**Kick-off: gantry dot-peen marking machine for pallet lines**

A customer machines cast housings on a pallet line and must number each one without lifting it off. We will build a two-axis gantry dot-peen machine that stands over the line. Plan for 10 a year, each delivered with a matching section of line (stand, twin tracks, pallet) to the customer's layout.

What it must do:
- Mark a vertical face that looks along the line, over a field 508 mm wide and 152 mm high.
- Put characters 10 mm high into the first housing's recess. The face lies 38 mm behind a raised pad, whose lowest edge is 916 mm above the floor.
- Strike with at least 30 N, with the cast face up to 2 mm nearer or farther than nominal.
- Travel at 150 mm/s across and 75 mm/s vertically, with 5 kg carried at the marking tip.

What it must fit:
- The line is 639 mm wide where it passes through. The space below 700 mm is free.
- Tracks are 825 mm above the floor. The pallet is 410 x 508 x 25 mm; loaded, it reaches 1,002 mm above the floor and spans 439 mm across. It must pass without being lifted.
- The gantry with its controls stays within 1,400 mm across the line, 800 mm along it and 1,500 mm high.
- It weighs at most 90 kg without the line section, for the customer's hand crane.
- The floor may be 5 mm out of level. Drilling it is allowed.

Supply and safety:
- 230 V single phase, 300 W; clean, dry air at up to 6.2 bar.
- Eight inputs and eight outputs at 24 V, isolated from our electronics, and Ethernet.
- It works indoors behind the line's interlocked guard. A stop or a power cut must take the force off the axes, and nothing may drop.

Processes and suppliers are open.

# The design

**What the strokes and the weight ask for**

The forces are small. A strike of up to 50 N pushes back along the line, at a height between 885 and 1,037 mm. I allow 5 kg for everything that moves vertically and 8 kg more for what only moves across. With the 5 kg payload the cross axis moves 18 kg. Reaching 150 mm/s in 0.03 s means 5 m/s², so 90 N. Stiffness and access decide this machine more than strength.

**A bridge the castings can pass under**

The brief asks for a gantry. I check that against a single column with an arm, which would leave one side of the line open. I compare both layouts with the same 203 x 25 mm aluminium plate and the 50 N recoil across its thickness (I = 265,000 mm⁴). As an arm reaching 713 mm from the post to the far end of the field, it bends 0.33 mm. Simply supported at both ends over 914 mm, it bends 0.04 mm. That confirms the gantry, with a bridge plate across its top.

The main posts stand 914 mm apart, face to face, which lets the 639 mm line through. A cross rail joins them at 481 to 557 mm, in the free space. The bridge's lower edge is at 1,069 mm, 67 mm above the loaded pallet. The head parks at the motor end, about 37 mm to the side of the casting.

Two posts alone are weak along the line, where the recoil acts. A third stands 330 mm behind the first, joined to it by two side rails, and the controller hangs on this pair.

For the frame I weigh welded steel tube against T-slot profile. There are 5.08 m of it. Tube of 80 x 3 mm weighs 7.1 kg/m, 36 kg in all; the 76.2 mm profile in 6063 weighs 25 kg. With tube the gantry would come to about 88 kg, which leaves little room under the limit. At ten a year, sawn profile drilled in jigs also needs no welding fixture, and its slots take the controller, air set and most of the cable clamps.

Until it is anchored, the gantry could tip forward, since its centre of mass lies over the line of the two main feet, about 0.83 m up. Each main post therefore has an outrigger in its front slots, bent from 75 x 10 mm steel flat. It reaches 228 mm in front of that line, so the gantry can lean about 15 degrees before it goes over, and it ends 27 mm short of the stand's foot. With the whole 755 N on one toe, the flat carries 140 N m at its lower screw holes, where 57 mm of its width is left. That makes 147 N/mm², under two thirds of what S235 yields at.

**Two axes from one set of parts**

A toothed belt would be the simple cross drive. With a 100 mm pulley circumference, though, a 200-step motor moves 0.5 mm per full step, and 1.9 N m gives only 119 N. A 16 mm ball screw of 10 mm lead gives 0.05 mm per step and, at 90% efficiency, 1,070 N at standstill. I use screws on both axes, with 5 mm lead on the vertical one. Both turn at 900 rev/min at full speed.

Across, I need 90 N plus perhaps 20 N of drag, and I rate the drive at 400 N. Vertically, 10 kg weighs 98 N and accelerating it takes 25 N, against a rating of 550 N. Both ratings at speed need checking on the motors. A pair of 71901 bearings fixes each screw at the motor end; a 6000 bearing floats at the tail.

Each carriage runs on two 12 mm profile rails, 52 mm apart, with four blocks. At the bottom of the stroke the pin is 286 mm below the cross axis. The recoil moment is 14.3 N m, or 138 N per block. The pin also stands 136 mm to the side of the carriage's middle, which adds 39 N, and the push itself adds 13 N: about 190 N on the worst block. The overhung weight acts in the opposite sense.

Bases are sawn from 6063 profile, and rails and end blocks share one milled level. Carriages, housings and plates are milled from 6061. Covers are bent 5052 sheet; the carriage reaches round them with two wings. A shim of 0.3 to 0.7 mm brings each nut onto its screw's line, which is easier than holding that height through rail, block, carriage, nut block and housing.

A 5 mm lead screw can run back under load. The spring-applied brake on the vertical screw's tail gives 0.3 N m, which holds 2π x 0.3 / 0.005 = 377 N against 98 N.

**A pin that reaches under the pad**

An electromagnet could drive the pin. Filling a 5 mm gap at 1 tesla takes about 4,000 ampere-turns, though, and over a 10 mm core that gives only 31 N, with nothing left for a return spring. Air at 6.2 bar on a 10 mm piston gives 48.7 N. The return spring, about 0.44 N/mm, takes 5.3 N of that at 5 mm of stroke and leaves 43 N. The nominal gap is 3 mm and the stroke 9 mm, so a face 2 mm out either way is still struck.

The recess settles the head's shape. The cartridge is 57 mm across and would leave a band only 3 mm high below the pad. I put a slender nose in front of it, 33 mm across where it passes the pad's front. The pin can then work from 885 to just under 900 mm, enough for 10 mm characters.

Piston and sleeve are hardened, ground O1 and seal by their fit. The sleeve sits in a socket of the nose, ground in one holding with the stylus guide, and floats on an O-ring in the cartridge. Play in the nose thread therefore cannot bend the pin's path. The nose is 16MnCr5, case-hardened at the tip. A urethane pad and a hardened washer stop the piston.

**Controls, cables and air**

A separate cabinet would take floor and need a longer harness. A box of 142 x 381 x 230 mm fits on the post pair. It is laser-cut and bent from 2 mm 5052 sheet and holds two stepper drives, a 48 V and a 24 V supply, a safety relay and the motion board. A stop drops the relay, which cuts the drives' torque, the brake current and the air.

A drag chain on a shelf above the cross axis carries the vertical motor's cable, a trunk for switches, valve and brake, and the air tube. A slack loop feeds the head.

**Putting it together and getting back in**

Posts get their feet first, then the rails, gussets, floor angles and outriggers. The bridge hangs on two dowels while it is screwed on. The cross axis is built on the bridge; the vertical one is built lying down and screwed to its bracket from behind. Head, chain, covers and controller follow. On site the line stands first, and the far post comes off so that the frame can close round it.

The anchoring angles are screwed into the posts' slots, so each post can slide while its foot is levelled. The outriggers slide in the same way, and only one is loosened at a time. They can come off once the anchors hold. For service, one set screw frees the nose; once it is unscrewed, sleeve, spring and pin can come out. A plugged hole reaches the motor's coupling with the cover on.

**Check against the brief**

- Field: met, 508 x 152 mm.
- Characters in the recess: met, with a band of about 15 mm. The controller must keep the nose off the pad; higher up, this housing can't be marked with its pallet in this place.
- Strike: met by calculation at 6.2 bar, 43 N at the farthest face; 30 N there needs at least 4.5 bar.
- Speeds: to be tested.
- 5 kg at the tip: met for the brake, 377 N against 98 N; the drives' ratings at speed are still to be checked, and the guides are to be tested with it.
- Line: met, 914 mm between the posts for its 639 mm.
- Line section: drawn to the layout, with its tracks at 825 mm and a pallet of 410 x 508 x 25 mm.
- Passing pallets: met, 67 mm above and about 37 mm beside.
- Envelope: met, about 1,263 x 695 x 1,359 mm against 1,400 x 800 x 1,500 mm.
- Mass: estimated at 77 kg, to be weighed.
- Floor: met for the gantry; a post can rise 7 mm and sink 11 mm. The line's stand has plain feet and can't take up the 5 mm yet: it needs levelling feet or shims.
- Power: to be tested. The two supplies' rated outputs already add up to 300 W before losses, so I must first work out the real draw, with the motors at 3 A and 2 A. If it is over the limit, the motor currents have to come down.
- Signals: met, 8 + 8 isolated points and Ethernet.
- Stop without a drop: the holding force is met; the safety chain is to be tested, and its catalogue values still need checking.

Some weak spots stay open. I estimate that the nose gives 0.2 mm under 50 N, to be tested; it mostly widens the pin's gap. The centre of mass lies over the line of the two main feet, so the gantry must stay slung or propped until all three angles are anchored. If a sling comes off too soon, the outriggers keep it standing, but a push of about 130 N at the top would still tip it. While the far post is off they can't: the frame would fall towards the line, so it must hang in its sling until that post is back on. Lifting points for the sling aren't in the model yet and must be added. At the bottom of its stroke the head clears the tracks by only 9 mm, and by 3 mm if it runs on to its buffer, so the frame's height must be set from the tracks. The 48 V supply relies on the box's fans, and its cooling is not worked out; that must be done before release. The rails' M3 screws have 0.25 mm of play all round, so an occasional rail may need a hole eased.

design.py (build123d, millimetres) builds the pieces and their assembly, and ends with product, the parts list, where each made piece names the folder of its shop programs. Its other words: bodies: what moves as one, the first standing still; joins: how the copies of a body hold; joints: a tree, each at 0 in the pose drawn; holds_by: the pair that keeps a setting, or hand, or load; stops: copies that meet at the end of a range; loops: pins that close a linkage; couples: gears, screws, belts and cables; springs: their two ends; cables: drawn only; order: each copy with the way it comes from, and how far; show: about six seconds of the product at work; stands: false if it is held, hung or bolted down; mounted: what a wall, door or bench holds; limp: a chain's hinge; yearly: how many are made in a year; spec: the ratings, loads, sizes and flows of such a product; drives: what moves each axis; tools: tool points with their payload; unit: two parts of one bought reducer or screw. Part 1 of 4:

FILE: design.py
"""Two-axis gantry dot-peen marking machine, standing at the customer's pallet conveyor."""
import math
from collections import defaultdict, namedtuple

from build123d import *


# ---------------------------------------------------------------- holes
PX, NX, PY, NY, UP, DOWN = (1, 0, 0), (-1, 0, 0), (0, 1, 0), (0, -1, 0), (0, 0, 1), (0, 0, -1)
BOTH = (-1, 1)
STANDING = (Align.CENTER, Align.CENTER, Align.MIN)
HANGING = (Align.CENTER, Align.CENTER, Align.MAX)
PITCH = {3: 0.5, 4: 0.7, 5: 0.8, 6: 1, 8: 1.25, 10: 1.5, 16: 2}
TAP_DRILL = {3: 2.5, 4: 3.3, 5: 4.2, 6: 5, 8: 6.8, 10: 8.5, 16: 14}
CLEARANCE = {3: 3.4, 4: 4.5, 5: 5.5, 6: 6.6, 8: 9, 10: 11}
COUNTERBORE = {3: 6, 4: 8, 5: 9.5, 6: 11, 8: 14}
LEAD_IN, DOWEL_GRIP, DOWEL_PLAY = 0.4, 0.02, 0.03
LOCK_WASHER = {3: (3.2, 5.5, 0.45), 4: (4.3, 7, 0.5), 8: (8.4, 13, 0.8), 10: (10.5, 16, 1)}  # bore, outside, thickness; each lies hidden under its head
ACROSS_BENDS, CLINCH_HOLE = {3: 3.8, 4: 5}, 5.4
Holes = namedtuple("Holes", "at way d depth tap thread seat_d seat fit through", defaults=(0, 0, 0, 0, False, False))


def clearance(at, way, size, depth, seat=0):
    return Holes(at, way, CLEARANCE[size], depth, seat_d=COUNTERBORE[size] if seat else 0, seat=seat, through=True)


def tapped(at, way, size, length, through=False):
    return Holes(at, way, TAP_DRILL[size], length if through else length + 3 * PITCH[size], size, length, through=through)


def reamed(at, way, d, depth, through=False):
    return Holes(at, way, d, depth, fit=True, through=through)


def pressed(at, way, d, depth, through=False):
    """Reamed under size, so that the dowel stays in this piece."""
    return reamed(at, way, d - DOWEL_GRIP, depth, through)


def slipped(at, way, d, depth, through=False):
    """Reamed over size, so that this piece goes over its dowel by hand."""
    return reamed(at, way, d + DOWEL_PLAY, depth, through)


def grid(xs, ys, zs):
    return [(x, y, z) for x in xs for y in ys for z in zs]


def pair(half, middle=0):
    return [middle - half, middle + half]


def mirrored(half):
    """A symmetric outline from its right half."""
    return half + [(-a, b) for a, b in reversed(half)]


# ---------------------------------------------------------------- frame: 15-series T-slot profile, 3 x 3 inch
PROFILE, PROFILE_R = 76.2, 3
FACE, SLOT = PROFILE / 2, PROFILE / 4
SLOTS = pair(SLOT)
LIP = 3
T_SLOT = [(4.1, 0), (4.1, -LIP), (10, -LIP), (10, -6), (4, -12)]
SLOT_LINE = [(6.5, 0), (7.5, -0.6), (8.5, 0)]  # a fine groove on each side of a slot
PROFILE_VOID = [(12.5, 0), (12.5, 24.4), (6, 30.9), (6, 34.6)]
POST_LENGTH, CROSS_LENGTH, SIDE_LENGTH = 1219.2, 914.4, 254
SPAN, REAR = CROSS_LENGTH + PROFILE, SIDE_LENGTH + PROFILE
POSTS = [(0, 0), (SPAN, 0), (0, REAR)]
FOOT_PLATE_Z, FOOT_PLATE_T, CAP_T = 54, 19, 5
POST_Z = FOOT_PLATE_Z + FOOT_PLATE_T
POST_TOP = POST_Z + POST_LENGTH
AXIS_Z, CROSS_Z = 1171, 519
SIDE_RAIL_Z = [438, AXIS_Z]
ANGLE_H, ANGLE_W, ANGLE_T, ANGLE_HEEL, ANGLE_TOE = 127, 51, 9.5, 13, 6
ANGLE_SCREW_Z = [90, 115]  # both pairs stand above the foot plate, so that the post slides on them while it is levelled
OUTRIGGER_L, OUTRIGGER_H, OUTRIGGER_W, OUTRIGGER_T, OUTRIGGER_CORNER = 190, 170, 75, 10, 10  # ends short of the stand's foot
GUSSET, GUSSET_W, GUSSET_WALL, GUSSET_WEB, GUSSET_SCREW = 76, 71, 6, 4, 57
TIE_L, TIE_T, TIE_X, TIE_CORNER = 254, 25, 900, 4
TIE_SLOT_L, TIE_SLOT_W, TIE_SLOT_Y = 87, 11, 153
BRIDGE_L, BRIDGE_H, BRIDGE_T = SPAN + PROFILE, 203.2, 25
BRIDGE_FRONT = -FACE - BRIDGE_T
HANGER_Z, HANGER_HOLE = 88, 5.5  # the plate hangs on two dowels in the posts while it is screwed on

# ---------------------------------------------------------------- actuators: x along the stroke from the motor's face, z out of the back
BASE_W, BASE_T = 114, 20
BASE_LINE = [(BASE_W / 2, 5.2), (BASE_W / 2 - 0.8, 6), (BASE_W / 2, 6.8)]
CHANNEL_W, FLOOR_T, SEAT_Z, RAIL_SEAT_W, SEAT_CORNER = 80, 9, 8, 12.5, 6  # rails and end blocks stand on one milled level
DOWEL_SLOT = 7  # the base's second dowel stands in a slot
COVER_W, COVER_TOP, COVER_LEG, COVER_T = 95, 57, 24, 1.5
MOTOR_PLATE, TAIL_PLATE, CROWN = 20, 13, 59
HOUSING_L, TAIL_BOSS = 51, 24
SAWN_GAP = 0.5  # the end blocks stand on their dowels, clear of the base's sawn ends
SCREW_Z, SCREW_D, JOURNAL_D, STUB_D, SCREW_START = 30, 16, 12, 10, 16
THRUST_D, THRUST_W, THRUST_X = 24, 6, 36  # a pair of 71901 bearings
TAIL_BEARING_D, TAIL_BEARING_W, TAIL_BEARING_X = 26, 8, -23  # a 6000 bearing
BEARING_CAP_D, BEARING_CAP_T, SHOULDER_D = 37.8, 4, 21
UNDERCUT_D, UNDERCUT_W = 10.5, 1.5  # the lock nut's thread runs out under the first bearing
NIP = 0.6  # the outer rings stand proud of their seat, so that the cap clamps them
BUFFER_D, BUFFER_L, BUFFER_SUNK, BUFFER_Z = 8, 8, 5, 49
BRAKE_D, BRAKE_L, BRAKE_SUNK, BRAKE_PCD, BRAKE_LEAD = 39, 14, 12, 31, 13  # sunk in the underside of Z's tail block
BRAKE_SHAFT, BRAKE_FLAT, BRAKE_HUB_D, BRAKE_HUB_L, BRAKE_COLLAR = 8, 3.5, 15, 14, 6
BRAKE_X = TAIL_PLATE - BRAKE_SUNK
BRAKE_END = BRAKE_X + BRAKE_L + BRAKE_COLLAR
MOTOR_W, MOTOR_L, MOTOR_CORNER, MOTOR_FLANGE = 57, 77, 10, 5
MOTOR_PILOT, MOTOR_HOLES, MOTOR_SHAFT = 38.1, 47.14, 8  # NEMA 23
COUPLING_X, COUPLING_L, HUB_SCREW, HUB_SCREW_OFF, LOCK_NUT_L = 2.5, 26, 4, 8, 7
CARRIAGE_L, CARRIAGE_W, CARRIAGE_X = 138, 118, 122
TRIP, OVERRUN, END_GAP, NOTCH_W = 3.5, 6, 2, 97  # past each end of the stroke a switch trips, then a buffer is met
NOTCH_L = OVERRUN + BUFFER_L - BUFFER_SUNK - END_GAP
CARRIAGE_UNDER, HUMP_W, HUMP_TOP, TUNNEL_W, TUNNEL_TOP = 21, 82, 54.5, 20, 39
ARM_UNDER, ARM_TOP, WING_T, WING_TOP, TABLE_TOP = 26, 32, 10, 58, 70
WING_SLOT_L, WING_SLOT_W, WING_SLOT_DEPTH, WING_SLOT_Z = 116, 5, 2, 42
RAIL_W, RAIL_H, RAIL_Y, RAIL_X, RAIL_PITCH, BLOCK_X = 12, 8, 26, 52, 25, 44  # MGN12
RAIL_HOLE, RAIL_SEAT = 3.5, 4.5  # MGN12
NUT_D, NUT_FLANGE_T, NUT_PCD = 28, 10, 38  # DIN 69051 form B
NUT_BLOCK_L, NUT_BLOCK_W, NUT_BLOCK_TOP, NUT_FACE = 35, 50, 48, 10
SHIM_T = 0.5  # picked from 0.3 to 0.7, so that the nut lies on the line of the screw's bearings
MOUNT_PITCH, MOUNT_Y, TABLE_PITCH = 50.8, 46.5, 38.1
SWITCH_L, SWITCH_Y, CLIP_Y = 28, 51, 48
SWITCH_EYE, SWITCH_SCREW, SWITCH_SET, LEAD_Y, LEAD_HOLE_D = 10, 8, 2, 47.5, 12  # a switch is set 2 either way in its slot
CLIP_OFF, CLIP_LEAD_Z = 5.5, 1.7  # a clip holds its lead outboard of its screw, away from the carriage
Stroke = namedtuple("Stroke", "name travel lead speed first_hole holes bolted dowels side clips lead_hole")
X_AXIS = Stroke("X", 508, 10, 150, 59, 13, 13, (90, 650), 1, (237, 338, 440, 541, 643), 135)
Z_AXIS = Stroke("Z", 152, 5, 75, 76, 6, 2, (70, 150), -1, (152, 254), 203)


def base_end(axis):
    return CARRIAGE_X + CARRIAGE_L / 2 + axis.travel + END_GAP + TAIL_BOSS


def base_span(axis):
    return MOTOR_PLATE + SAWN_GAP, base_end(axis) - SAWN_GAP


def rail_length(axis):
    return CARRIAGE_L + axis.travel + 2


def rail_stations(axis):
    count = int((rail_length(axis) - 10) // RAIL_PITCH) + 1
    return [RAIL_X + rail_length(axis) / 2 + (i - (count - 1) / 2) * RAIL_PITCH for i in range(count)]


def mount_stations(axis, count):
    return [axis.first_hole + i * MOUNT_PITCH for i in range(count)]


def switch_stations(axis, inward=0):
    """The carriage's edge reaches a switch's eye just past the end of the stroke."""
    return pair((CARRIAGE_L + axis.travel) / 2 + TRIP - SWITCH_EYE - inward, CARRIAGE_X + axis.travel / 2)


END_PLATE = [(BASE_W / 2, 0.3), (BASE_W / 2, BASE_T), (COVER_W / 2, 29.5), (COVER_W / 2, COVER_TOP)]
END_BOSS = [(39.5, SEAT_Z), (39.5, 24), (COVER_W / 2 - COVER_T - 0.1, 30.5), (COVER_W / 2 - COVER_T - 0.1, 53.5), (44, COVER_TOP - COVER_T)]
X_START = -15
X_TABLE = X_START + CARRIAGE_X
ADAPTER_L, ADAPTER_T = 94, 16
BRACKET_T, BRACKET_CORNER = 19, 6
Z_BACK, Z_MIDDLE, Z_TOP = 122, -210, 1282
ADAPTER_FRONT = BRIDGE_FRONT - TABLE_TOP - ADAPTER_T
BRACKET_ROOT = ADAPTER_FRONT - Z_MIDDLE

# ---------------------------------------------------------------- head: z along the pin from the flange's face
TOOL_PLATE_H, TOOL_PLATE_T, TOOL_PLATE_TOP = 203, 19, 29
HEAD_W, HEAD_H, HEAD_T, HEAD_CORNER, FLANGE_T = 63.5, 101.6, 38, 13, 12.7
HEAD_DROP = TOOL_PLATE_H - TOOL_PLATE_TOP - HEAD_H / 2
CARTRIDGE_D, CARTRIDGE_BARREL, CARTRIDGE_L, CARTRIDGE_END_D = 57, 49, 63, 47
SPIGOT_D, SPIGOT_L, REGISTER_L, AIR_D, PORT_Y = 30, 3, 3.1, 4.2, -28
PORT_PLUG_D, PORT_PLUG_L, PORT_PLUG_SUNK = 5, 5.5, 0.5  # an expander on a shoulder closes the riser's mouth
PAD_Z, PAD_T, PAD_D, PAD_BORE, PAD_SQUEEZE = 8, 2, 15.8, 7, 0.3  # the piston falls back on a urethane pad, which also presses the sleeve home
SLEEVE_D, BORE_D, FLOAT_D = 16, 10, 16.4  # the sleeve fits the nose's socket and floats on its O-ring in the cartridge
GROOVE_D, GROOVE_Z, GROOVE_W = 14, 6, 2
PISTON_D, PISTON_L, STYLUS_D, STYLUS_SUNK, STYLUS_L = 9.97, 21, 4, 14, 90
PIN_STROKE, PIN_GAP = 9, 3
STOP_D, STOP_T = 15.9, 3  # a hardened washer takes an idle shot
PISTON_Z = PAD_Z + PAD_T
SLEEVE_Z, STOP_Z = PISTON_Z - PAD_SQUEEZE, PISTON_Z + PISTON_L + PIN_STROKE
SLEEVE_L, SOCKET_FLOOR = STOP_Z - SLEEVE_Z, STOP_Z + STOP_T
NOSE_THREAD, NOSE_PITCH, NOSE_THREAD_L, NOSE_CORE_L, NOSE_RELIEF_D, NOSE_RELIEF_W = 24, 1.5, 25, 39, 21.5, 3
NOSE_Z, NOSE_THREAD_Z, NOSE_END = 26, 40, 103
NOSE_LOCK_Z, NOSE_LOCK_L = 45, 16  # a set screw from below locks the nose
NOSE_OUTSIDE = [(18, CARTRIDGE_L), (18, 68), (15, 76), (15, 92), (13.5, 93), (13.5, 98), (6, NOSE_END)]
NOSE_SKIRT = [(NOSE_RELIEF_D / 2 - 0.5, NOSE_Z), (NOSE_RELIEF_D / 2, NOSE_Z + 0.5), (NOSE_RELIEF_D / 2, NOSE_THREAD_Z),
              (NOSE_THREAD / 2, NOSE_THREAD_Z + (NOSE_THREAD - NOSE_RELIEF_D) / 2)]
SPRING_ROOM_D, SPRING_SEAT, GUIDE_D = 7.5, 79, 4.05
SPRING_D, SPRING_WIRE, SPRING_COILS, SPRING_FREE = 7, 0.7, 22, 55
SPIGOT_R = SPIGOT_D / 2 - 0.02
CARTRIDGE_OUTSIDE = [(SPIGOT_R - 0.5, -SPIGOT_L), (SPIGOT_R, 0.5 - SPIGOT_L), (SPIGOT_R, 0), (CARTRIDGE_D / 2, 0),
                     (CARTRIDGE_D / 2, CARTRIDGE_BARREL), (CARTRIDGE_END_D / 2, CARTRIDGE_L)]
SLEEVE_FIT, STYLUS_FIT = SLEEVE_D - 0.015, STYLUS_D - 0.02  # a ground slip fit and a press fit
SPRING_Z = PISTON_Z + PISTON_L
PIN_TIP = SPRING_Z - STYLUS_SUNK + STYLUS_L

# ---------------------------------------------------------------- drag chain, lying on its side
LINK, LINK_H, LINK_W, LINK_BEND, CHAIN_END = 20, 23, 36, 30, 30
CHAIN_LINKS, CHAIN_STRAIGHT = 26, 17
CHAIN_X, CHAIN_Y, STRIP_T = 289, -77, 5
SHELF_Z = AXIS_Z + BASE_W / 2
CHAIN_Z = SHELF_Z + STRIP_T + LINK_W / 2 + 0.5
SHELF_FROM, SHELF_W = 5, 22
CHAIN_END_SCREWS = (16, 24)
MAST_X, MAST_Y, MAST_W, MAST_H, MAST_BEND, TOW_FROM, TOW_TO = 58, -171, 14, 88, 8, 32, 100


def chain_bends(travel):
    """The angle at each pin of the chain when X has run so far."""
    first = CHAIN_STRAIGHT - travel / (2 * LINK)
    return [LINK_BEND * max(0, min(1, i + 1 - first, first + 180 / LINK_BEND - i)) for i in range(CHAIN_LINKS)]


CHAIN_HEADINGS = [180 + sum(chain_bends(0)[:i + 1]) for i in range(CHAIN_LINKS)]
CHAIN_PINS = [Vector(CHAIN_X, CHAIN_Y, CHAIN_Z)]
for heading in CHAIN_HEADINGS:
    CHAIN_PINS.append(CHAIN_PINS[-1] + Vector(LINK, 0, 0).rotate(Axis.Z, heading))

# ---------------------------------------------------------------- controller: origin in the middle of its underside
BOX_W, BOX_L, BOX_T, BOX_SEAM = 142, 381, 2, 126
BOX_H, BOX_Z = 230, 438
PANEL_W, PANEL_H, PANEL_FLANGE, PANEL_RELIEF, PANEL_SCREW = BOX_W - 2 * BOX_T, BOX_H - 2 * BOX_T, 22, 8, 13
PANEL_MOUNT = 55  # the flange on the posts' side reaches under the mounting screws
CHASSIS_SCREWS, FAN_SIDE_SCREW, LID_SCREWS, BOX_TOP_SCREW = (25, 110), 74, (145, 205), 45
FAN_W, FAN_T, FAN_HOLES, FAN_OPENING = 50, 15, 40, 46
FANS = [(-38, 65), (13, 65)]
ROCKER, INLET, FUSE, STOP_BUTTON, START_BUTTON, FILTER = (-46, 201), (-15, 197), (15, 197), (46, 208), (46, 184), (-37, 155)
ROCKER_CUT, INLET_CUT, DSUB_CUT, DSUB_SCREWS, FILTER_SCREWS, ROUND_CUT = (19.2, 12.9), (27.2, 19.7), (41, 11.5), 47, 54, 12.2
SOCKETS = {name: (24 * i, 195) for i, name in enumerate(("x motor", "z box", "z motor", "x box", "air set"), -2)}
TRUNK_SOCKETS = [spot for name, spot in SOCKETS.items() if name.endswith("box")]  # eight poles each
LEAD_SOCKETS = [spot for spot in SOCKETS.values() if spot not in TRUNK_SOCKETS]
SOCKET_DEPTH, SOCKET_PROUD, CABLE_PLUG_L = 10, 12, 32
DSUBS, NETWORK, GUARD = [(-20, 45), (-20, 70)], (33, 52), (33, 82)
JACK_THREAD, JACK_PITCH = 2.845, 0.635  # 4-40 UNC
NETWORK_SIZE, NETWORK_CUT, NETWORK_SCREWS = (34, 20, 36), (17, 14), 27
FILTER_SIZE, FILTER_TERMINALS = (35, 43, 29), pair(15)
INTAKE, INTAKE_D, INTAKE_W, INTAKE_HOLES, MAT_T, GRILLE_T = (0, 138), 76, 84, 71.5, 6, 2  # the fans blow out and draw their air through a mat
BOARD_W, BOARD_L, BOARD_T, BOARD_Y, STANDOFF = 124, 96, 1.6, 118, 10
BOARD_HOLES = [(x, y) for x in pair(57) for y in pair(43)]
POWER_Y, DRIVE_X, SUPPLY_X, STRIP_H = -97, (-45, -4), 40, 6  # drives and 48 V supply stand edge on to the fans
DRIVE_SIZE, DRIVE_EARS, DRIVE_SCREWS = (34, 102, 70), (34, 122, 4), pair(56)
DRIVE_STRIPS = {"power": -36, "motor": -12, "signal": 12, "torque off": 36}
SUPPLY_SIZE, SUPPLY_SCREWS, SUPPLY_STRIPS = (40, 130, 80), pair(50), {"48 V": -24, "mains": 48}
DIN_Y, DIN_L, DIN_SCREWS, EARTH, BOND = 20, 96, pair(40), (55, 58), (-55, 58)
BOX_MOUNTS, KEY_HOLE = [(y, z) for y in pair(REAR / 2 - SLOT) for z in (90, 114)], 10  # above the drives
DIN_UNITS = {"Control supply": ((90, 40, 100), -5), "Safety relay": ((99, 22.5, 114), 30), "Terminal block": ((50, 22, 45), 54)}
DIN_TOP = BOX_T + 7.5
WASHER_T, LUG_T, LUG_L, NUT_T = 0.5, 0.8, 12, 3.2  # on the earth studs
BOARD_PLUGS = {"supply": (-44, -39), "fans": (-27, -41), "relay": (-12, -41), "x drive": (8, -41), "z drive": (32, -41),
               "x box": (54, -22), "z box": (54, 2), "air set": (54, 25), "start": (38, 26), "inputs": (-32, 41), "outputs": (4, 41), "network": (34, 41)}
LANES = {name: 5 - 8 * i for i, name in enumerate(("x motor", "air", "z box", "z motor", "x box"))}  # across a cable clamp
CABLE_D, LANE_OFF, CLAMP_FOOT, CLAMP_Z, HARNESS_Z, BRIDGE_CLAMP_X = 6, 10, 6, (960, 1060), 1100, 200
TUBE_CLAMP, BRAKE_CLIP = (257, 10), (300, CLIP_OFF)  # on the back of Z's base
AIR_SET_Z, X_JUNCTION, Z_JUNCTION = 770, (160, 34), (0, 12)
JUNCTION_SIZE, JUNCTION_SCREWS, JUNCTION_PORTS, PORT_TOP, TRUNK = (66, 30, 18), pair(27), (-16.5, -5.5, 5.5, 16.5), 21, (-43, 0, LANE_OFF)

# ---------------------------------------------------------------- customer's line
TUBE, TUBE_R, STAND_H = 101.6, 10, 749
TUBE_WALL = 4.8
LEG_X, LEG_Y = (13, 801), (-344, 572)
STAND_MIDDLE = (sum(LEG_X) / 2, sum(LEG_Y) / 2)
PAD_W, PAD_L, PLATE_T = 127, 178, 25
STAND_TIE_X, TRACK_X, TRACK_Y = (265, 802), (372, 700), 110
TRACK_L, TRACK_H, TRACK_GROOVE_W, TRACK_GROOVE_H = 1168, 76.2, 63.5, 12.7
PALLET_W, PALLET_L, PALLET_Y = 410, 508, 186
CASTING_H, CASTING_R, CASTING_X, CASTING_FACE = 152, 76, 693, -38
CASTING_Y = Z_MIDDLE + BASE_W / 2 + FLANGE_T + PIN_TIP + PIN_GAP - CASTING_FACE
PALLET_X, CASTING_PINS = sum(TRACK_X) / 2, [(0, 100), (-170, 30)]
LOCATOR_X, LOCATOR_Y, LOCATOR_PIN, LOCATOR_REACH = 86, 300, 12, 12  # two shot pins hold the pallet against the strokes
LOCATOR_FOOT, LOCATOR_SCREWS, LOCATOR_SET = 10, pair(20), 5  # they slide 5 either way on the tracks, which sets the pin's gap


# ---------------------------------------------------------------- hole tables
def core_threads(z, way):
    return tapped(grid(SLOTS, SLOTS, [z]), way, 8, 25)


def key_holes(heights, way):
    """Holes in a post's slot floors through which the end fasteners are tightened"""
    zs = [z - POST_Z + s for z in heights for s in SLOTS]
    return Holes(grid([-FACE], SLOTS, zs) if way == PX else grid(SLOTS, [-FACE], zs), way, 6.5, PROFILE, through=True)


HANGER = Holes([(0, -FACE, AXIS_Z + HANGER_Z - POST_Z)], PY, HANGER_HOLE, 6, through=True)
FAR_POST_HOLES = [core_threads(0, UP), key_holes([CROSS_Z], PX), HANGER]
REAR_POST_HOLES = [core_threads(0, UP), key_holes(SIDE_RAIL_Z, PY)]
MAIN_POST_HOLES = FAR_POST_HOLES + REAR_POST_HOLES[1:]
CROSS_RAIL_HOLES = [core_threads(0, UP), core_threads(CROSS_LENGTH, DOWN)]
SIDE_RAIL_HOLES = [core_threads(0, UP), core_threads(SIDE_LENGTH, DOWN)]
FOOT_PLATE_HOLES = dict(
    post=clearance(grid(SLOTS, SLOTS, [0]), UP, 8, FOOT_PLATE_T),
    stem=tapped([(0, 0, 0)], UP, 16, FOOT_PLATE_T, True))
FLOOR_ANGLE_HOLES = dict(
    post=clearance(grid([ANGLE_T], SLOTS, ANGLE_SCREW_Z), NX, 8, ANGLE_T),
    anchor=Holes(grid([32], SLOTS, [ANGLE_HEEL]), DOWN, 13.5, ANGLE_HEEL, seat_d=26, seat=ANGLE_HEEL - ANGLE_TOE, through=True))  # M12 anchors
OUTRIGGER_HOLES = dict(post=clearance(grid([OUTRIGGER_T], SLOTS, ANGLE_SCREW_Z), NX, 8, OUTRIGGER_T))
GUSSET_HOLES = dict(
    rail_key=Holes(grid([GUSSET_SCREW], SLOTS, [-36]), UP, 15, 24.5, through=True),
    post_key=Holes(grid([36], SLOTS, [-GUSSET_SCREW]), NX, 15, 24.5, through=True),
    rail=clearance(grid([GUSSET_SCREW], SLOTS, [-GUSSET_WALL]), UP, 8, GUSSET_WALL),
    post=clearance(grid([GUSSET_WALL], SLOTS, [-GUSSET_SCREW]), NX, 8, GUSSET_WALL))
TIE_HOLES = dict(rail=clearance(grid(SLOTS, SLOTS, [TIE_T]), DOWN, 8, TIE_T, 10))
BRIDGE_HOLES = dict(
    posts=clearance(grid(SLOTS + pair(SLOT, SPAN), pair(PROFILE), [0]), DOWN, 8, BRIDGE_T, 10),
    base=tapped(grid([X_START + x for x in mount_stations(X_AXIS, X_AXIS.bolted)], pair(MOUNT_Y), [0]), DOWN, 6, 15),
    dowels=pressed(grid([X_START + x for x in X_AXIS.dowels], [0], [0]), DOWN, 5, 8),
    cables=Holes([(CHAIN_X + 15, CHAIN_Z - AXIS_Z, 0)], DOWN, 25, BRIDGE_T, through=True),
    leads=Holes([(X_START + X_AXIS.lead_hole, LEAD_Y, 0)], DOWN, LEAD_HOLE_D, BRIDGE_T, through=True),
    hangers=pressed(grid([0, SPAN], [HANGER_Z], [-BRIDGE_T]), UP, 5, 8),
    clamp=tapped([(BRIDGE_CLAMP_X, HARNESS_Z - SLOT - AXIS_Z, -BRIDGE_T)], UP, 8, 12),
    junction=tapped([(X_JUNCTION[0], X_JUNCTION[1] + s, -BRIDGE_T) for s in JUNCTION_SCREWS], UP, 4, 10))


def base_holes(axis):
    switches = grid(switch_stations(axis, SWITCH_SCREW), [axis.side * SWITCH_Y], [BASE_T]) + grid(axis.clips, [axis.side * CLIP_Y], [BASE_T])
    mounts = [p for p in grid(mount_stations(axis, axis.holes), pair(MOUNT_Y), [BASE_T]) if min(math.dist(p, s) for s in switches) > 8]
    holes = dict(
        mount=clearance(mounts, DOWN, 6, BASE_T, 7),
        leads=Holes([(axis.lead_hole, axis.side * LEAD_Y, BASE_T)], DOWN, LEAD_HOLE_D, BASE_T, through=True),
        dowel=slipped([(axis.dowels[0], 0, FLOOR_T)], DOWN, 5, FLOOR_T, True),
        rails=tapped(grid(rail_stations(axis), pair(RAIL_Y), [SEAT_Z]), DOWN, 3, SEAT_Z, True),
        ends=tapped(grid([MOTOR_PLATE + END_SCREW[0], base_end(axis) - END_SCREW[0]], pair(END_SCREW[1]), [SEAT_Z]), DOWN, 6, SEAT_Z, True),
        end_dowels=pressed(grid([MOTOR_PLATE + END_DOWEL[0], base_end(axis) - END_DOWEL[0]], pair(END_DOWEL[1]), [SEAT_Z]), DOWN, 4, SEAT_Z, True),
        switches=tapped(switches, DOWN, 3, 7))
    if axis is X_AXIS:
        holes["shelf"] = tapped(grid([x - X_START for x in SHELF_SCREWS + ANCHOR_SCREWS], [BASE_W / 2], [BRIDGE_FRONT - CHAIN_Y]), NY, 3, 6)
    else:  # Z is built lying down and screwed on from behind, into threads under its first counterbores
        holes["mount"] = clearance(mounts[2 * axis.bolted:], DOWN, 6, BASE_T, 7)
        holes["bracket"] = tapped(mounts[:2 * axis.bolted], DOWN, 6, BASE_T, True)._replace(seat_d=COUNTERBORE[6], seat=7)
        holes["clamps"] = tapped([(*TUBE_CLAMP, FLOOR_T), (*BRAKE_CLIP, FLOOR_T)], DOWN, 3, FLOOR_T, True)
    return holes


def boss_holes(root, inward, cover_screw):
    """Screws, dowels and cover threads in the boss of an end block"""
    top, side = COVER_TOP - COVER_T, END_BOSS[2][0]
    return dict(
        base=clearance(grid([root + inward * END_SCREW[0]], pair(END_SCREW[1]), [top]), DOWN, 6, top - SEAT_Z, 25),
        dowels=slipped(grid([root + inward * END_DOWEL[0]], pair(END_DOWEL[1]), [SEAT_Z]), UP, 4, 7),
        cover_left=tapped([(root + inward * cover_screw, side, COVER_SCREW[1])], NY, 3, 8),
        cover_right=tapped([(root + inward * cover_screw, -side, COVER_SCREW[1])], PY, 3, 8))


END_SCREW, END_DOWEL, COVER_SCREW = (8, 28), (16, 35.5), (18, 42)
TAIL_COVER_SCREW = 12  # its head stands beyond the wings of a carriage that has run into the buffer
SHELF_SCREWS, ANCHOR_SCREWS = [70, 170], [CHAIN_X + s for s in CHAIN_END_SCREWS]
CAP_SCREWS = pair(11)
NUT_SCREWS = [(NUT_PCD / 2 * math.cos(math.radians(a)), NUT_PCD / 2 * math.sin(math.radians(a))) for a in (-45, 0, 45, 135, 180, 225)]
HOUSING_HOLES = dict(
    pilot=reamed([(0, 0, SCREW_Z)], PX, MOTOR_PILOT, THRUST_X + NIP),
    seat=reamed([(THRUST_X + NIP, 0, SCREW_Z)], PX, THRUST_D, 2 * THRUST_W - NIP),
    shoulder=Holes([(0, 0, SCREW_Z)], PX, SHOULDER_D, HOUSING_L, through=True),
    cap=tapped(grid([HOUSING_L], CAP_SCREWS, [SCREW_Z + s for s in CAP_SCREWS]), NX, 3, HOUSING_L - THRUST_X - NIP, True),  # tapped from the open side
    motor=tapped(grid([0], pair(MOTOR_HOLES / 2), pair(MOTOR_HOLES / 2, SCREW_Z)), PX, 4, 10),
    buffer=Holes([(HOUSING_L, 0, BUFFER_Z)], NX, BUFFER_D, BUFFER_SUNK),
    screw_key=Holes([(COUPLING_X + COUPLING_L - HUB_SCREW, HUB_SCREW_OFF, COVER_TOP - COVER_T)], DOWN, 6, 13, through=True),  # reaches the screw's hub
    motor_key=Holes([(COUPLING_X + HUB_SCREW, COVER_W / 2, SCREW_Z + HUB_SCREW_OFF)], NY, 6, 33, through=True),  # frees the motor with the cover on
    **boss_holes(MOTOR_PLATE, 1, COVER_SCREW[0]))
TAIL_HOLES = dict(
    seat=reamed([(-TAIL_BOSS, 0, SCREW_Z)], PX, TAIL_BEARING_D, 9.5),
    relief=Holes([(-TAIL_BOSS, 0, SCREW_Z)], PX, SHOULDER_D, 14),
    buffer=Holes([(-TAIL_BOSS, 0, BUFFER_Z)], PX, BUFFER_D, BUFFER_SUNK),
    **boss_holes(0, -1, TAIL_COVER_SCREW))
BRAKE_SCREWS = [(BRAKE_PCD / 2 * math.cos(math.radians(a)), BRAKE_PCD / 2 * math.sin(math.radians(a))) for a in (90, 210, 330)]
BRAKE_HOLES = dict(
    pocket=Holes([(TAIL_PLATE, 0, SCREW_Z)], NX, BRAKE_D + 1, BRAKE_SUNK),
    shaft=Holes([(BRAKE_X, 0, SCREW_Z)], NX, BRAKE_SHAFT + 2, 12, through=True),
    brake=tapped([(BRAKE_X, y, SCREW_Z + z) for y, z in BRAKE_SCREWS], NX, 3, 7.5))
BEARING_CAP_HOLES = dict(screws=clearance(grid(CAP_SCREWS, CAP_SCREWS, [BEARING_CAP_T]), DOWN, 3, BEARING_CAP_T))
NUT_BLOCK_HOLES = dict(
    nut=reamed([(NUT_FACE, 0, SCREW_Z)], NX, NUT_D, NUT_BLOCK_L, True),
    flange=tapped([(NUT_FACE, y, SCREW_Z + z) for y, z in NUT_SCREWS], NX, 5, 12),
    top=tapped(grid([-20, -10], pair(20), [NUT_BLOCK_TOP]), DOWN, 4, 10),
    dowels=pressed(grid([-1], pair(20), [NUT_BLOCK_TOP]), DOWN, 4, 6))  # they carry the thrust
SHIM_HOLES = [clearance([(x, y, SHIM_T) for name in ("top", "dowels") for x, y, _ in NUT_BLOCK_HOLES[name].at], DOWN, 4, SHIM_T)]
WING_Y = pair((CARRIAGE_W - WING_T) / 2 - 0.5)
BLOCK_SCREWS = [(x, y) for x in pair(7.5) for y in pair(10)]
CARRIAGE_HOLES = dict(
    blocks=clearance([(x + a, y + b, z) for x, y, z in grid(pair(BLOCK_X), pair(RAIL_Y), [HUMP_TOP]) for a, b in BLOCK_SCREWS], DOWN, 3, HUMP_TOP - CARRIAGE_UNDER, 11.5),
    nut_block=clearance([(x, y, HUMP_TOP) for x, y, _ in NUT_BLOCK_HOLES["top"].at], DOWN, 4, HUMP_TOP - NUT_BLOCK_TOP, 2.5),
    nut_dowels=slipped([(x, y, HUMP_TOP) for x, y, _ in NUT_BLOCK_HOLES["dowels"].at], DOWN, 4, HUMP_TOP - NUT_BLOCK_TOP, True),
    table=tapped(grid([-60, 0, 60], WING_Y, [WING_TOP]), DOWN, 4, 10),
    dowels=pressed(grid([-30], WING_Y, [WING_TOP]), DOWN, 4, 6))
TABLE_DOWELS = grid([19], pair(19), [0])
TABLE_HOLES = dict(
    wings=clearance([(x, y, 0) for x, y, _ in CARRIAGE_HOLES["table"].at], DOWN, 4, TABLE_TOP - WING_TOP, 4.5),
    load=tapped(grid(pair(TABLE_PITCH), [0], [0]) + grid([-TABLE_PITCH, 0, TABLE_PITCH], pair(TABLE_PITCH), [0]), DOWN, 6, TABLE_TOP - WING_TOP, True),
    dowels=pressed(TABLE_DOWELS, DOWN, 5, 8),
    wing_dowels=slipped([(x, y, WING_TOP - TABLE_TOP) for x, y, _ in CARRIAGE_HOLES["dowels"].at], UP, 4, 7))
BRACKET_SCREWS, BRACKET_DOWELS = [-47, 0, 47], pair(24)
ADAPTER_HOLES = dict(
    table=clearance(grid(pair(TABLE_PITCH), pair(TABLE_PITCH), [ADAPTER_T]), DOWN, 6, ADAPTER_T, 6.5),
    table_dowels=slipped(TABLE_DOWELS, UP, 5, 9),
    bracket=clearance(grid([Z_BACK - BRACKET_T / 2 - X_TABLE], BRACKET_SCREWS, [0]), UP, 8, ADAPTER_T, 9),
    dowels=pressed(grid([Z_BACK - BRACKET_T / 2 - X_TABLE], BRACKET_DOWELS, [ADAPTER_T]), DOWN, 5, 8))
BRACKET_HOLES = dict(
    base=clearance(grid([x - Z_TOP + AXIS_Z for x in mount_stations(Z_AXIS, Z_AXIS.bolted)], pair(MOUNT_Y), [-BRACKET_T]), UP, 6, BRACKET_T, 6.5),
    dowels=pressed(grid([x - Z_TOP + AXIS_Z for x in Z_AXIS.dowels], [0], [0]), DOWN, 5, 8),
    root=tapped(grid(BRACKET_SCREWS, [BRACKET_ROOT], [-BRACKET_T / 2]), NY, 8, 21),
    root_dowels=slipped(grid(BRACKET_DOWELS, [BRACKET_ROOT], [-BRACKET_T / 2]), NY, 5, 9),
    junction=tapped([(Z_JUNCTION[0] + s, Z_JUNCTION[1], -BRACKET_T) for s in JUNCTION_SCREWS], UP, 4, 10))
HEAD_SCREWS, HEAD_DOWELS = pair(28), pair(12)
TOOL_PLATE_HOLES = dict(
    table=clearance(grid([0, TABLE_PITCH], pair(TABLE_PITCH), [TOOL_PLATE_T]), DOWN, 6, TOOL_PLATE_T, 9),
    table_dowels=slipped(TABLE_DOWELS, UP, 5, 9),
    head=clearance(grid([HEAD_DROP + s for s in HEAD_SCREWS], [(BASE_W - HEAD_T) / 2], [0]), UP, 8, TOOL_PLATE_T, 9),
    dowels=pressed(grid([HEAD_DROP + s for s in HEAD_DOWELS], [(BASE_W - HEAD_T) / 2], [TOOL_PLATE_T]), DOWN, 5, 8))
FLANGE_SCREWS, FLANGE_DOWELS = [(x, y) for x in pair(22) for y in pair(42)], [(-10, 42), (10, -42)]
HEAD_BLOCK_HOLES = dict(
    plate=tapped(grid([HEAD_W / 2], HEAD_SCREWS, [-HEAD_T / 2]), NX, 8, 18),
    plate_dowels=slipped(grid([HEAD_W / 2], HEAD_DOWELS, [-HEAD_T / 2]), NX, 5, 9),
    flange=tapped([(x, y, 0) for x, y in FLANGE_SCREWS], DOWN, 5, 15),
    dowels=pressed([(x, y, 0) for x, y in FLANGE_DOWELS], DOWN, 4, 6))
VALVE_SCREWS, VALVE_PORT = pair(8), (20, -5.5, 0)
FLANGE_HOLES = dict(
    block=clearance([(x, y, 0) for x, y in FLANGE_SCREWS], DOWN, 5, FLANGE_T, 5.5),
    dowels=slipped([(x, y, -FLANGE_T) for x, y in FLANGE_DOWELS], UP, 4, 7),
    cartridge=clearance(grid(pair(15), pair(15), [-FLANGE_T]), UP, 4, FLANGE_T, 4.5),
    register=reamed([(0, 0, 0)], DOWN, SPIGOT_D, REGISTER_L),
    seal=Holes([(0, 0, -REGISTER_L)], DOWN, 10, 1.1),
    outlet=Holes([(0, 0, -REGISTER_L)], DOWN, AIR_D, 6.4),
    riser=Holes([(0, -HEAD_H / 2, -8)], PY, AIR_D, HEAD_H / 2),
    plug=pressed([(0, -HEAD_H / 2, -8)], PY, PORT_PLUG_D, PORT_PLUG_SUNK + PORT_PLUG_L),
    inlet=Holes([(-HEAD_W / 2, PORT_Y, -8)], PX, AIR_D, HEAD_W / 2),
    valve=tapped(grid([-HEAD_W / 2], [PORT_Y + s for s in VALVE_SCREWS], [-8]), PX, 3, 7))
CARTRIDGE_HOLES = [tapped([(x, y, 0) for x, y, _ in FLANGE_HOLES["cartridge"].at], UP, 4, 10),
                   tapped([(0, -CARTRIDGE_D / 2, NOSE_LOCK_Z)], PY, 6, 20, True)]
NOSE_HOLES = [Holes([(s * 18, 0, 65.5)], (-s, 0, 0), 2.5, 16, through=True) for s in BOTH]  # vents, which also take a pin spanner
TOW_SCREWS = [(x, ADAPTER_FRONT + ADAPTER_T / 2) for x in (80, 92)]
TOW_HOLES = [tapped([(CHAIN_PINS[-1].X + s, CHAIN_PINS[-1].Y, STRIP_T) for s in CHAIN_END_SCREWS], DOWN, 3, STRIP_T, True),
             clearance([(*p, STRIP_T) for p in TOW_SCREWS], DOWN, 4, STRIP_T)]
ADAPTER_HOLES["tow"] = tapped([(x - X_TABLE, BASE_W / 2, ADAPTER_T / 2) for x, _ in TOW_SCREWS], NY, 4, 9)
MAST_TIES = (45, 75)
BOX_SCREW_Y = pair(BOX_L / 2 - PANEL_SCREW)
LID_H = BOX_H - BOX_SEAM - 0.5
CHASSIS_HOLES = dict(
    floor=Holes(grid([BOX_TOP_SCREW], BOX_SCREW_Y, [0]), UP, ACROSS_BENDS[4], BOX_T),
    drives=Holes(grid(DRIVE_X, [POWER_Y + s for s in DRIVE_SCREWS], [0]), UP, CLINCH_HOLE, BOX_T),
    supply=clearance(grid([SUPPLY_X], [POWER_Y + s for s in SUPPLY_SCREWS], [0]), UP, 4, BOX_T),
    rail=clearance(grid([0], [DIN_Y + s for s in DIN_SCREWS], [0]), UP, 4, BOX_T),
    earth=Holes([(*EARTH, 0), (*BOND, 0)], UP, 4, BOX_T),
    standoffs=Holes([(x, BOARD_Y + y, 0) for x, y in BOARD_HOLES], UP, 4.2, BOX_T),
    side=Holes(grid([-BOX_W / 2], BOX_SCREW_Y, CHASSIS_SCREWS), PX, ACROSS_BENDS[4], BOX_T),
    fan_side=Holes(grid([-BOX_W / 2], BOX_SCREW_Y, [FAN_SIDE_SCREW]), PX, ACROSS_BENDS[4], BOX_T),
    keys=Holes([(-BOX_W / 2, y, z) for y, z in BOX_MOUNTS], PX, KEY_HOLE, BOX_T),
    posts=clearance([(BOX_W / 2 - BOX_T, y, z) for y, z in BOX_MOUNTS], PX, 8, BOX_T))
LID_HOLES = dict(  # the lid lies on its back
    top=Holes(grid([BOX_TOP_SCREW], BOX_SCREW_Y, [0]), UP, ACROSS_BENDS[4], BOX_T),
    side=Holes(grid([-BOX_W / 2], BOX_SCREW_Y, [BOX_H - z for z in LID_SCREWS]), PX, ACROSS_BENDS[4], BOX_T),
    earth=Holes([(-BOX_W / 2, -100, 80)], PX, 4, BOX_T))
PANEL_NUTS = [  # a panel lies on its outer face, y up the box
    Holes([(BOX_TOP_SCREW, 2 * BOX_T, PANEL_SCREW)], NY, CLINCH_HOLE, BOX_T),
    Holes([(BOX_TOP_SCREW, BOX_H - 2 * BOX_T, PANEL_SCREW)], PY, CLINCH_HOLE, BOX_T),
    Holes(grid([BOX_T - PANEL_W / 2], [*CHASSIS_SCREWS, FAN_SIDE_SCREW, *LID_SCREWS], [PANEL_SCREW]), NX, CLINCH_HOLE, BOX_T)]
PANEL_POSTS = Holes([(PANEL_W / 2, z, BOX_L / 2 - y) for y, z in BOX_MOUNTS if y > 0], NX, 9.5, BOX_T)
PANEL_EARTH = Holes([(-PANEL_W / 2, 175, PANEL_SCREW)], PX, 4, BOX_T)
PALLET_HOLES = [pressed([(CASTING_X - PALLET_X + x, CASTING_Y - PALLET_Y + y, PLATE_T) for x, y in CASTING_PINS], DOWN, 10, 16),
                reamed(grid(pair(LOCATOR_X), [LOCATOR_Y - PALLET_Y], [0]), UP, LOCATOR_PIN + 0.05, LOCATOR_REACH + 3)]
BEAM_HOLES = dict(  # the tracks are screwed on from inside the tube
    key=Holes(grid([x - STAND_MIDDLE[0] for x in TRACK_X], [0], [-TUBE / 2]), UP, 18, TUBE_WALL, through=True),
    track=clearance(grid([x - STAND_MIDDLE[0] for x in TRACK_X], [0], [TUBE / 2 - TUBE_WALL]), UP, 10, TUBE_WALL))
TRACK_HOLES = [tapped(grid([0], [y - TRACK_Y for y in LEG_Y], [0]), UP, 10, 23),
               tapped(grid([0], [LOCATOR_Y - TRACK_Y + s for s in LOCATOR_SCREWS], [0]), UP, 8, 18)]


def drill(table):
    """Cuts a table of holes into the part being built."""
    for h in table.values() if isinstance(table, dict) else table:
        with Locations(*[Plane(p, z_dir=-Vector(h.way)) for p in h.at]):
            if h.seat:
                CounterBoreHole(h.d / 2, h.seat_d / 2, h.seat, h.depth)
            else:
                Cylinder(h.d / 2, h.depth, align=HANGING, mode=Mode.SUBTRACT)
            if h.tap:
                Cylinder(h.tap / 2, h.thread, align=HANGING, mode=Mode.SUBTRACT)
            if h.fit:
                Cone(h.d / 2, h.d / 2 + LEAD_IN, LEAD_IN, align=HANGING, mode=Mode.SUBTRACT)


def outline(points, plane=Plane.XY, rounds=()):
    """A closed outline on a plane; rounds: (corner points, radius)."""
    with BuildSketch() as sketch:
        with BuildLine():
            Polyline(*points, close=True)
        make_face()
        for corners, radius in rounds:
            fillet([v for v in sketch.vertices() if any(math.dist((abs(v.X), v.Y), c) < 0.01 for c in corners)], radius)
    return plane * sketch.sketch


def turned(points):
    """Half the section of a round piece about z, from (radius, z) points."""
    return outline(points, Plane.XZ)


def channel(width, height, t, plane):
    """The section of a sheet bent to a U with an inner radius of t, standing on its back."""
    with BuildSketch() as sketch:
        Rectangle(width, height, align=(Align.CENTER, Align.MIN))
        fillet(sketch.vertices().group_by(Axis.Y)[0], 2 * t)
        with Locations((0, t + height)):
            RectangleRounded(width - 2 * t, 2 * height, t, mode=Mode.SUBTRACT)
    return plane * sketch.sketch


# ---------------------------------------------------------------- frame pieces
def profile_section():
    with BuildSketch() as section:
        RectangleRounded(PROFILE, PROFILE, PROFILE_R)
        for turn in (0, 90, 180, 270):
            with Locations(*[Rot(Z=turn) * Pos(s, FACE) for s in SLOTS]):
                add(outline(mirrored(T_SLOT)), mode=Mode.SUBTRACT)
                for s in BOTH:
                    add(outline([(s * a, b) for a, b in SLOT_LINE[::s]]), mode=Mode.SUBTRACT)
            with Locations(Rot(Z=turn)):
                add(outline(mirrored(PROFILE_VOID)), mode=Mode.SUBTRACT)
        with GridLocations(2 * SLOT, 2 * SLOT, 2, 2):
            Circle(TAP_DRILL[8] / 2, mode=Mode.SUBTRACT)
    return section.sketch


def profile(length, holes):
    with BuildPart() as bar:
        extrude(profile_section(), length, dir=UP)
        drill(holes)
    return bar.part


def make_main_post():
    return profile(POST_LENGTH, MAIN_POST_HOLES)


def make_far_post():
    return profile(POST_LENGTH, FAR_POST_HOLES)


def make_rear_post():
    return profile(POST_LENGTH, REAR_POST_HOLES)


def make_cross_rail():
    return profile(CROSS_LENGTH, CROSS_RAIL_HOLES)


def make_side_rail():
    return profile(SIDE_LENGTH, SIDE_RAIL_HOLES)


def make_foot_plate():
    with BuildPart() as plate:
        Box(PROFILE, PROFILE, FOOT_PLATE_T, align=STANDING)
        drill(FOOT_PLATE_HOLES)
    return plate.part


def floor_angle_section(plane=Plane.XY):
    toe, heel, top = (ANGLE_W, ANGLE_TOE), (ANGLE_T, ANGLE_HEEL), (ANGLE_T, ANGLE_H)
    return outline([(0, 0), (ANGLE_W, 0), toe, heel, top, (0, ANGLE_H)], plane, [([toe, heel, top], 4)])


def make_floor_angle():
    with BuildPart() as angle:
        extrude(floor_angle_section(Plane.XZ), FACE, both=True)
        drill(FLOOR_ANGLE_HOLES)
    return angle.part

def make_outrigger():
    """Steel flat, bent once; it keeps the gantry from tipping forward until the anchors hold."""
    length, high, t = OUTRIGGER_L, OUTRIGGER_H, OUTRIGGER_T
    section = outline([(0, 0), (length, 0), (length, t), (t, t), (t, high), (0, high)], Plane.XZ, [([(0, 0)], 2 * t), ([(t, t)], t)])
    with BuildPart() as outrigger:
        extrude(section, OUTRIGGER_W / 2, both=True)
        chamfer(outrigger.edges().filter_by(Axis.Z).group_by(Axis.X)[-1], OUTRIGGER_CORNER)
        drill(OUTRIGGER_HOLES)
    return outrigger.part


def gusset_section(plane=Plane.XY):
    window = GUSSET - GUSSET_WEB * math.sqrt(2)
    corners = [(GUSSET_WALL, -GUSSET_WALL), (window, -GUSSET_WALL), (GUSSET_WALL, -window)]
    with BuildSketch() as section:
        add(outline([(0, 0), (0, -GUSSET), (GUSSET_WALL, -GUSSET), (GUSSET, -GUSSET_WALL), (GUSSET, 0)]))
        add(outline(corners, rounds=[(corners, 2)]), mode=Mode.SUBTRACT)
    return plane * section.sketch


def make_gusset():
    with BuildPart() as gusset:
        extrude(gusset_section(Plane.XZ), GUSSET_W / 2, both=True)
        drill(GUSSET_HOLES)
    return gusset.part


def make_tie_plate():
    with BuildPart() as plate:
        with Locations((0, TIE_L / 2 - FACE)):
            Box(PROFILE, TIE_L, TIE_T, align=STANDING)
        chamfer(plate.edges().filter_by(Axis.Z).group_by(Axis.Y)[0], TIE_CORNER)
        with BuildSketch():
            with Locations((0, TIE_SLOT_Y)):
                SlotOverall(TIE_SLOT_L, TIE_SLOT_W, rotation=90)
        extrude(amount=TIE_T, mode=Mode.SUBTRACT)
        drill(TIE_HOLES)
    return plate.part


def make_bridge_plate():
    with BuildPart() as plate:
        with Locations((SPAN / 2, 0)):
            Box(BRIDGE_L, BRIDGE_H, BRIDGE_T, align=HANGING)
        drill(BRIDGE_HOLES)
    return plate.part


# ---------------------------------------------------------------- actuator pieces
def base_section(plane=Plane.XY, stock=0):
    return outline(mirrored([(BASE_W / 2, -stock), *BASE_LINE, (BASE_W / 2, BASE_T), (CHANNEL_W / 2, BASE_T), (CHANNEL_W / 2, FLOOR_T)]), plane)


def base(axis):
    start, stop = base_span(axis)
    with BuildPart() as body:
        extrude(base_section(Plane.YZ.offset(start)), stop - start, dir=PX)
        with BuildSketch(Plane.XY.offset(SEAT_Z)):  # each rail lies against the inner shoulder of its seat
            with Locations(*[(RAIL_X + rail_length(axis) / 2, y) for y in pair(RAIL_Y + (RAIL_SEAT_W - RAIL_W) / 2)]):
                SlotCenterToCenter(rail_length(axis), RAIL_SEAT_W)
            for end, boss in ((MOTOR_PLATE, HOUSING_L - MOTOR_PLATE), (base_end(axis), TAIL_BOSS)):
                with Locations((end, 0)):
                    RectangleRounded(2 * (boss + SEAT_CORNER), CHANNEL_W, SEAT_CORNER)
        extrude(amount=FLOOR_T - SEAT_Z, mode=Mode.SUBTRACT)
        with BuildSketch(), Locations((axis.dowels[1], 0)):
            SlotOverall(DOWEL_SLOT, 5 + DOWEL_PLAY)
        extrude(amount=FLOOR_T, mode=Mode.SUBTRACT)
        drill(base_holes(axis))
    return body.part


def make_x_base():
    return base(X_AXIS)


def make_z_base():
    return base(Z_AXIS)


def cover_span(axis):
    """The cover runs over the tail block and slides off that way, under the carriage's table."""
    return MOTOR_PLATE + 0.3, base_end(axis) + TAIL_PLATE


def cover_screws(axis):
    return [MOTOR_PLATE + COVER_SCREW[0], base_end(axis) - TAIL_COVER_SCREW]


def cover(axis):
    start, end = cover_span(axis)
    with BuildPart() as sheet:
        extrude(channel(COVER_W, COVER_LEG, COVER_T, Plane((start, 0, COVER_TOP), NY, PX)), end - start, dir=PX)
        with BuildSketch(Plane.XZ):
            with Locations(*[(x, COVER_SCREW[1]) for x in cover_screws(axis)]):
                Circle(ACROSS_BENDS[3] / 2)
        extrude(amount=COVER_W, both=True, mode=Mode.SUBTRACT)
    return sheet.part


def make_x_cover():
    return cover(X_AXIS)


def make_z_cover():
    return cover(Z_AXIS)


def make_motor_housing():
    crown = [(36, COVER_TOP), (MOTOR_W / 2, CROWN)]
    with BuildPart() as housing:
        extrude(outline(mirrored(END_PLATE + crown), Plane.YZ, [([END_PLATE[2], crown[0]], 6.5)]), MOTOR_PLATE, dir=PX)
        extrude(outline(mirrored(END_BOSS), Plane.YZ, [([END_BOSS[1]], 6.5)]), HOUSING_L, dir=PX)
        drill(HOUSING_HOLES)
    return housing.part


def make_tail_block():
    with BuildPart() as block:
        extrude(outline(mirrored(END_PLATE[:2] + END_BOSS[2:]), Plane.YZ, [([END_BOSS[2]], 6.5)]), TAIL_PLATE, dir=PX)
        extrude(outline(mirrored(END_BOSS), Plane.YZ, [([END_BOSS[1]], 6.5)]), TAIL_BOSS, dir=NX)
        drill(TAIL_HOLES)
    return block.part


def make_z_tail_block():
    with BuildPart() as block:
        add(make_tail_block())
        drill(BRAKE_HOLES)
    return block.part


def make_bearing_cap():
    with BuildPart() as cap:
        Cylinder(BEARING_CAP_D / 2, BEARING_CAP_T, align=STANDING)
        Hole(SHOULDER_D / 2)
        drill(BEARING_CAP_HOLES)
    return cap.part


def make_nut_block():
    with BuildPart() as block:  # its lower corners clear the rails
        extrude(outline(mirrored([(15, 12), (NUT_BLOCK_W / 2, 22), (NUT_BLOCK_W / 2, NUT_BLOCK_TOP)]), Plane.YZ.offset(NUT_FACE)), NUT_BLOCK_L, dir=NX)
        drill(NUT_BLOCK_HOLES)
    return block.part


def make_nut_shim():
    with BuildPart() as shim:
        with BuildSketch(), Locations((NUT_FACE - NUT_BLOCK_L / 2, 0)):
            RectangleRounded(NUT_BLOCK_L, NUT_BLOCK_W, 2)
        extrude(amount=SHIM_T)
        drill(SHIM_HOLES)
    return shim.part


def make_carriage():
    hump, wing = HUMP_W / 2, CARRIAGE_W / 2
    half = [(TUNNEL_W / 2, TUNNEL_TOP), (TUNNEL_W / 2, CARRIAGE_UNDER), (hump, CARRIAGE_UNDER), (hump, ARM_UNDER), (wing, ARM_UNDER),
            (wing, WING_TOP), (wing - WING_T, WING_TOP), (wing - WING_T, ARM_TOP), (hump, ARM_TOP), (hump, HUMP_TOP)]
    with BuildPart() as carriage:
        extrude(outline(mirrored(half), Plane.YZ), CARRIAGE_L / 2, both=True)
        with BuildSketch():  # pocket for the nut block
            RectangleRounded(60, 58, 7)
        extrude(amount=NUT_BLOCK_TOP + SHIM_T, mode=Mode.SUBTRACT)
        with BuildSketch():  # window for the nut's flange, and notches that overrun the end blocks
            with Locations((NUT_FACE + 6, 0)):
                RectangleRounded(24, 40, 7)
            with Locations(*[(x, 0) for x in pair(CARRIAGE_L / 2 - NOTCH_L + 10)]):
                RectangleRounded(20, NOTCH_W, 6.5)
        extrude(amount=HUMP_TOP, mode=Mode.SUBTRACT)
        with BuildSketch(Plane.XZ.offset(wing), Plane.XZ.offset(-wing)):
            with Locations((0, WING_SLOT_Z)):
                SlotOverall(WING_SLOT_L, WING_SLOT_W)
        extrude(amount=WING_SLOT_DEPTH, both=True, mode=Mode.SUBTRACT)
        drill(CARRIAGE_HOLES)
    return carriage.part


def make_carriage_table():
    with BuildPart() as table:
        Box(CARRIAGE_L, CARRIAGE_W, TABLE_TOP - WING_TOP, align=HANGING)
        drill(TABLE_HOLES)
    return table.part


def make_adapter_plate():
    with BuildPart() as plate:
        Box(ADAPTER_L, BASE_W, ADAPTER_T, align=STANDING)
        drill(ADAPTER_HOLES)
    return plate.part


def make_bracket_plate():
    with BuildPart() as plate:
        with Locations((0, -BASE_W / 2)):
            Box(BASE_W, BASE_W / 2 + BRACKET_ROOT, BRACKET_T, align=(Align.CENTER, Align.MIN, Align.MAX))
        chamfer(plate.edges().filter_by(Axis.Z).group_by(Axis.Y)[0], BRACKET_CORNER)
        drill(BRACKET_HOLES)
    return plate.part


def make_chain_shelf():
    with BuildPart() as shelf:
        with Locations((SHELF_FROM, BRIDGE_FRONT - CHAIN_Y - 0.5)):
            Box(CHAIN_X + CHAIN_END - SHELF_FROM, SHELF_W, STRIP_T, align=(Align.MIN, Align.MAX, Align.MIN))
        with Locations(*grid(ANCHOR_SCREWS, [0], [STRIP_T])):
            Hole(CLEARANCE[3] / 2)
        with Locations(*grid(SHELF_SCREWS, [0], [STRIP_T])):
            CounterSinkHole(CLEARANCE[3] / 2, 3.4, counter_sink_angle=90)
    return shelf.part


def tow_foot():
    back, side = ADAPTER_FRONT + ADAPTER_T, MAST_Y + MAST_W / 2
    with BuildSketch() as foot:
        add(outline([(TOW_FROM, side - MAST_W), (MAST_X - MAST_BEND, side - MAST_W), (MAST_X - MAST_BEND, side + STRIP_T), (MAST_X + 4, side + STRIP_T),
                     (MAST_X + 14, ADAPTER_FRONT), (TOW_TO, ADAPTER_FRONT), (TOW_TO, back), (TOW_FROM, back)]))
    return foot.sketch


def make_chain_bracket():
    t = STRIP_T
    mast = [(MAST_X - 2 * t, 0), (MAST_X + t, 0), (MAST_X + t, MAST_H), (MAST_X, MAST_H), (MAST_X, t), (MAST_X - 2 * t, t)]
    with BuildPart() as bracket:
        extrude(tow_foot(), t, dir=UP)
        extrude(outline(mast, Plane.XZ.offset(-MAST_Y), [([mast[1]], MAST_BEND + t), ([mast[4]], MAST_BEND)]), MAST_W / 2, both=True)
        drill(TOW_HOLES + [Holes(grid([MAST_X], [MAST_Y], MAST_TIES), PX, 5, t)])
    return bracket.part


# ---------------------------------------------------------------- head pieces
def make_tool_plate():
    with BuildPart() as plate:
        with Locations((TOOL_PLATE_H / 2 - TOOL_PLATE_TOP, 0)):
            Box(TOOL_PLATE_H, BASE_W, TOOL_PLATE_T, align=STANDING)
        chamfer(plate.edges().filter_by(Axis.Z).group_by(Axis.X)[-1].sort_by(Axis.Y)[0], BASE_W - HEAD_T)
        drill(TOOL_PLATE_HOLES)
    return plate.part


def make_head_block():
    with BuildPart() as block:
        Box(HEAD_W, HEAD_H, HEAD_T, align=HANGING)
        chamfer(block.edges().filter_by(Axis.Y).group_by(Axis.X)[0].sort_by(Axis.Z)[0], HEAD_CORNER)
        drill(HEAD_BLOCK_HOLES)
    return block.part


def make_head_flange():
    with BuildPart() as flange:
        Box(HEAD_W, HEAD_H, FLANGE_T, align=HANGING)
        drill(FLANGE_HOLES)
    return flange.part


def make_cartridge():
    with BuildPart() as body:
        revolve(turned([(AIR_D / 2, -SPIGOT_L), *CARTRIDGE_OUTSIDE, (AIR_D / 2, CARTRIDGE_L)]))
        drill([Holes([(0, 0, CARTRIDGE_L)], DOWN, NOSE_THREAD - NOSE_PITCH, NOSE_CORE_L, NOSE_THREAD, NOSE_THREAD_L),
               reamed([(0, 0, CARTRIDGE_L - NOSE_CORE_L)], DOWN, FLOAT_D, CARTRIDGE_L - NOSE_CORE_L - PAD_Z)])
        drill(CARTRIDGE_HOLES)
    return body.part


def make_sleeve():
    with BuildPart() as sleeve:
        Cylinder(SLEEVE_FIT / 2, SLEEVE_L, align=STANDING)
        chamfer(sleeve.edges().filter_by(GeomType.CIRCLE), 0.5)
        with BuildSketch(Plane.XY.offset(GROOVE_Z)):
            Circle(SLEEVE_D)
            Circle(GROOVE_D / 2, mode=Mode.SUBTRACT)
        extrude(amount=GROOVE_W, mode=Mode.SUBTRACT)
        drill([reamed([(0, 0, SLEEVE_L)], DOWN, BORE_D, SLEEVE_L, True)])
    return sleeve.part


def make_piston():
    with BuildPart() as piston:
        Cylinder(PISTON_D / 2, PISTON_L, align=STANDING)
        chamfer(piston.edges().filter_by(GeomType.CIRCLE), 0.3)
        drill([reamed([(0, 0, PISTON_L)], DOWN, STYLUS_FIT, STYLUS_SUNK)])
    return piston.part
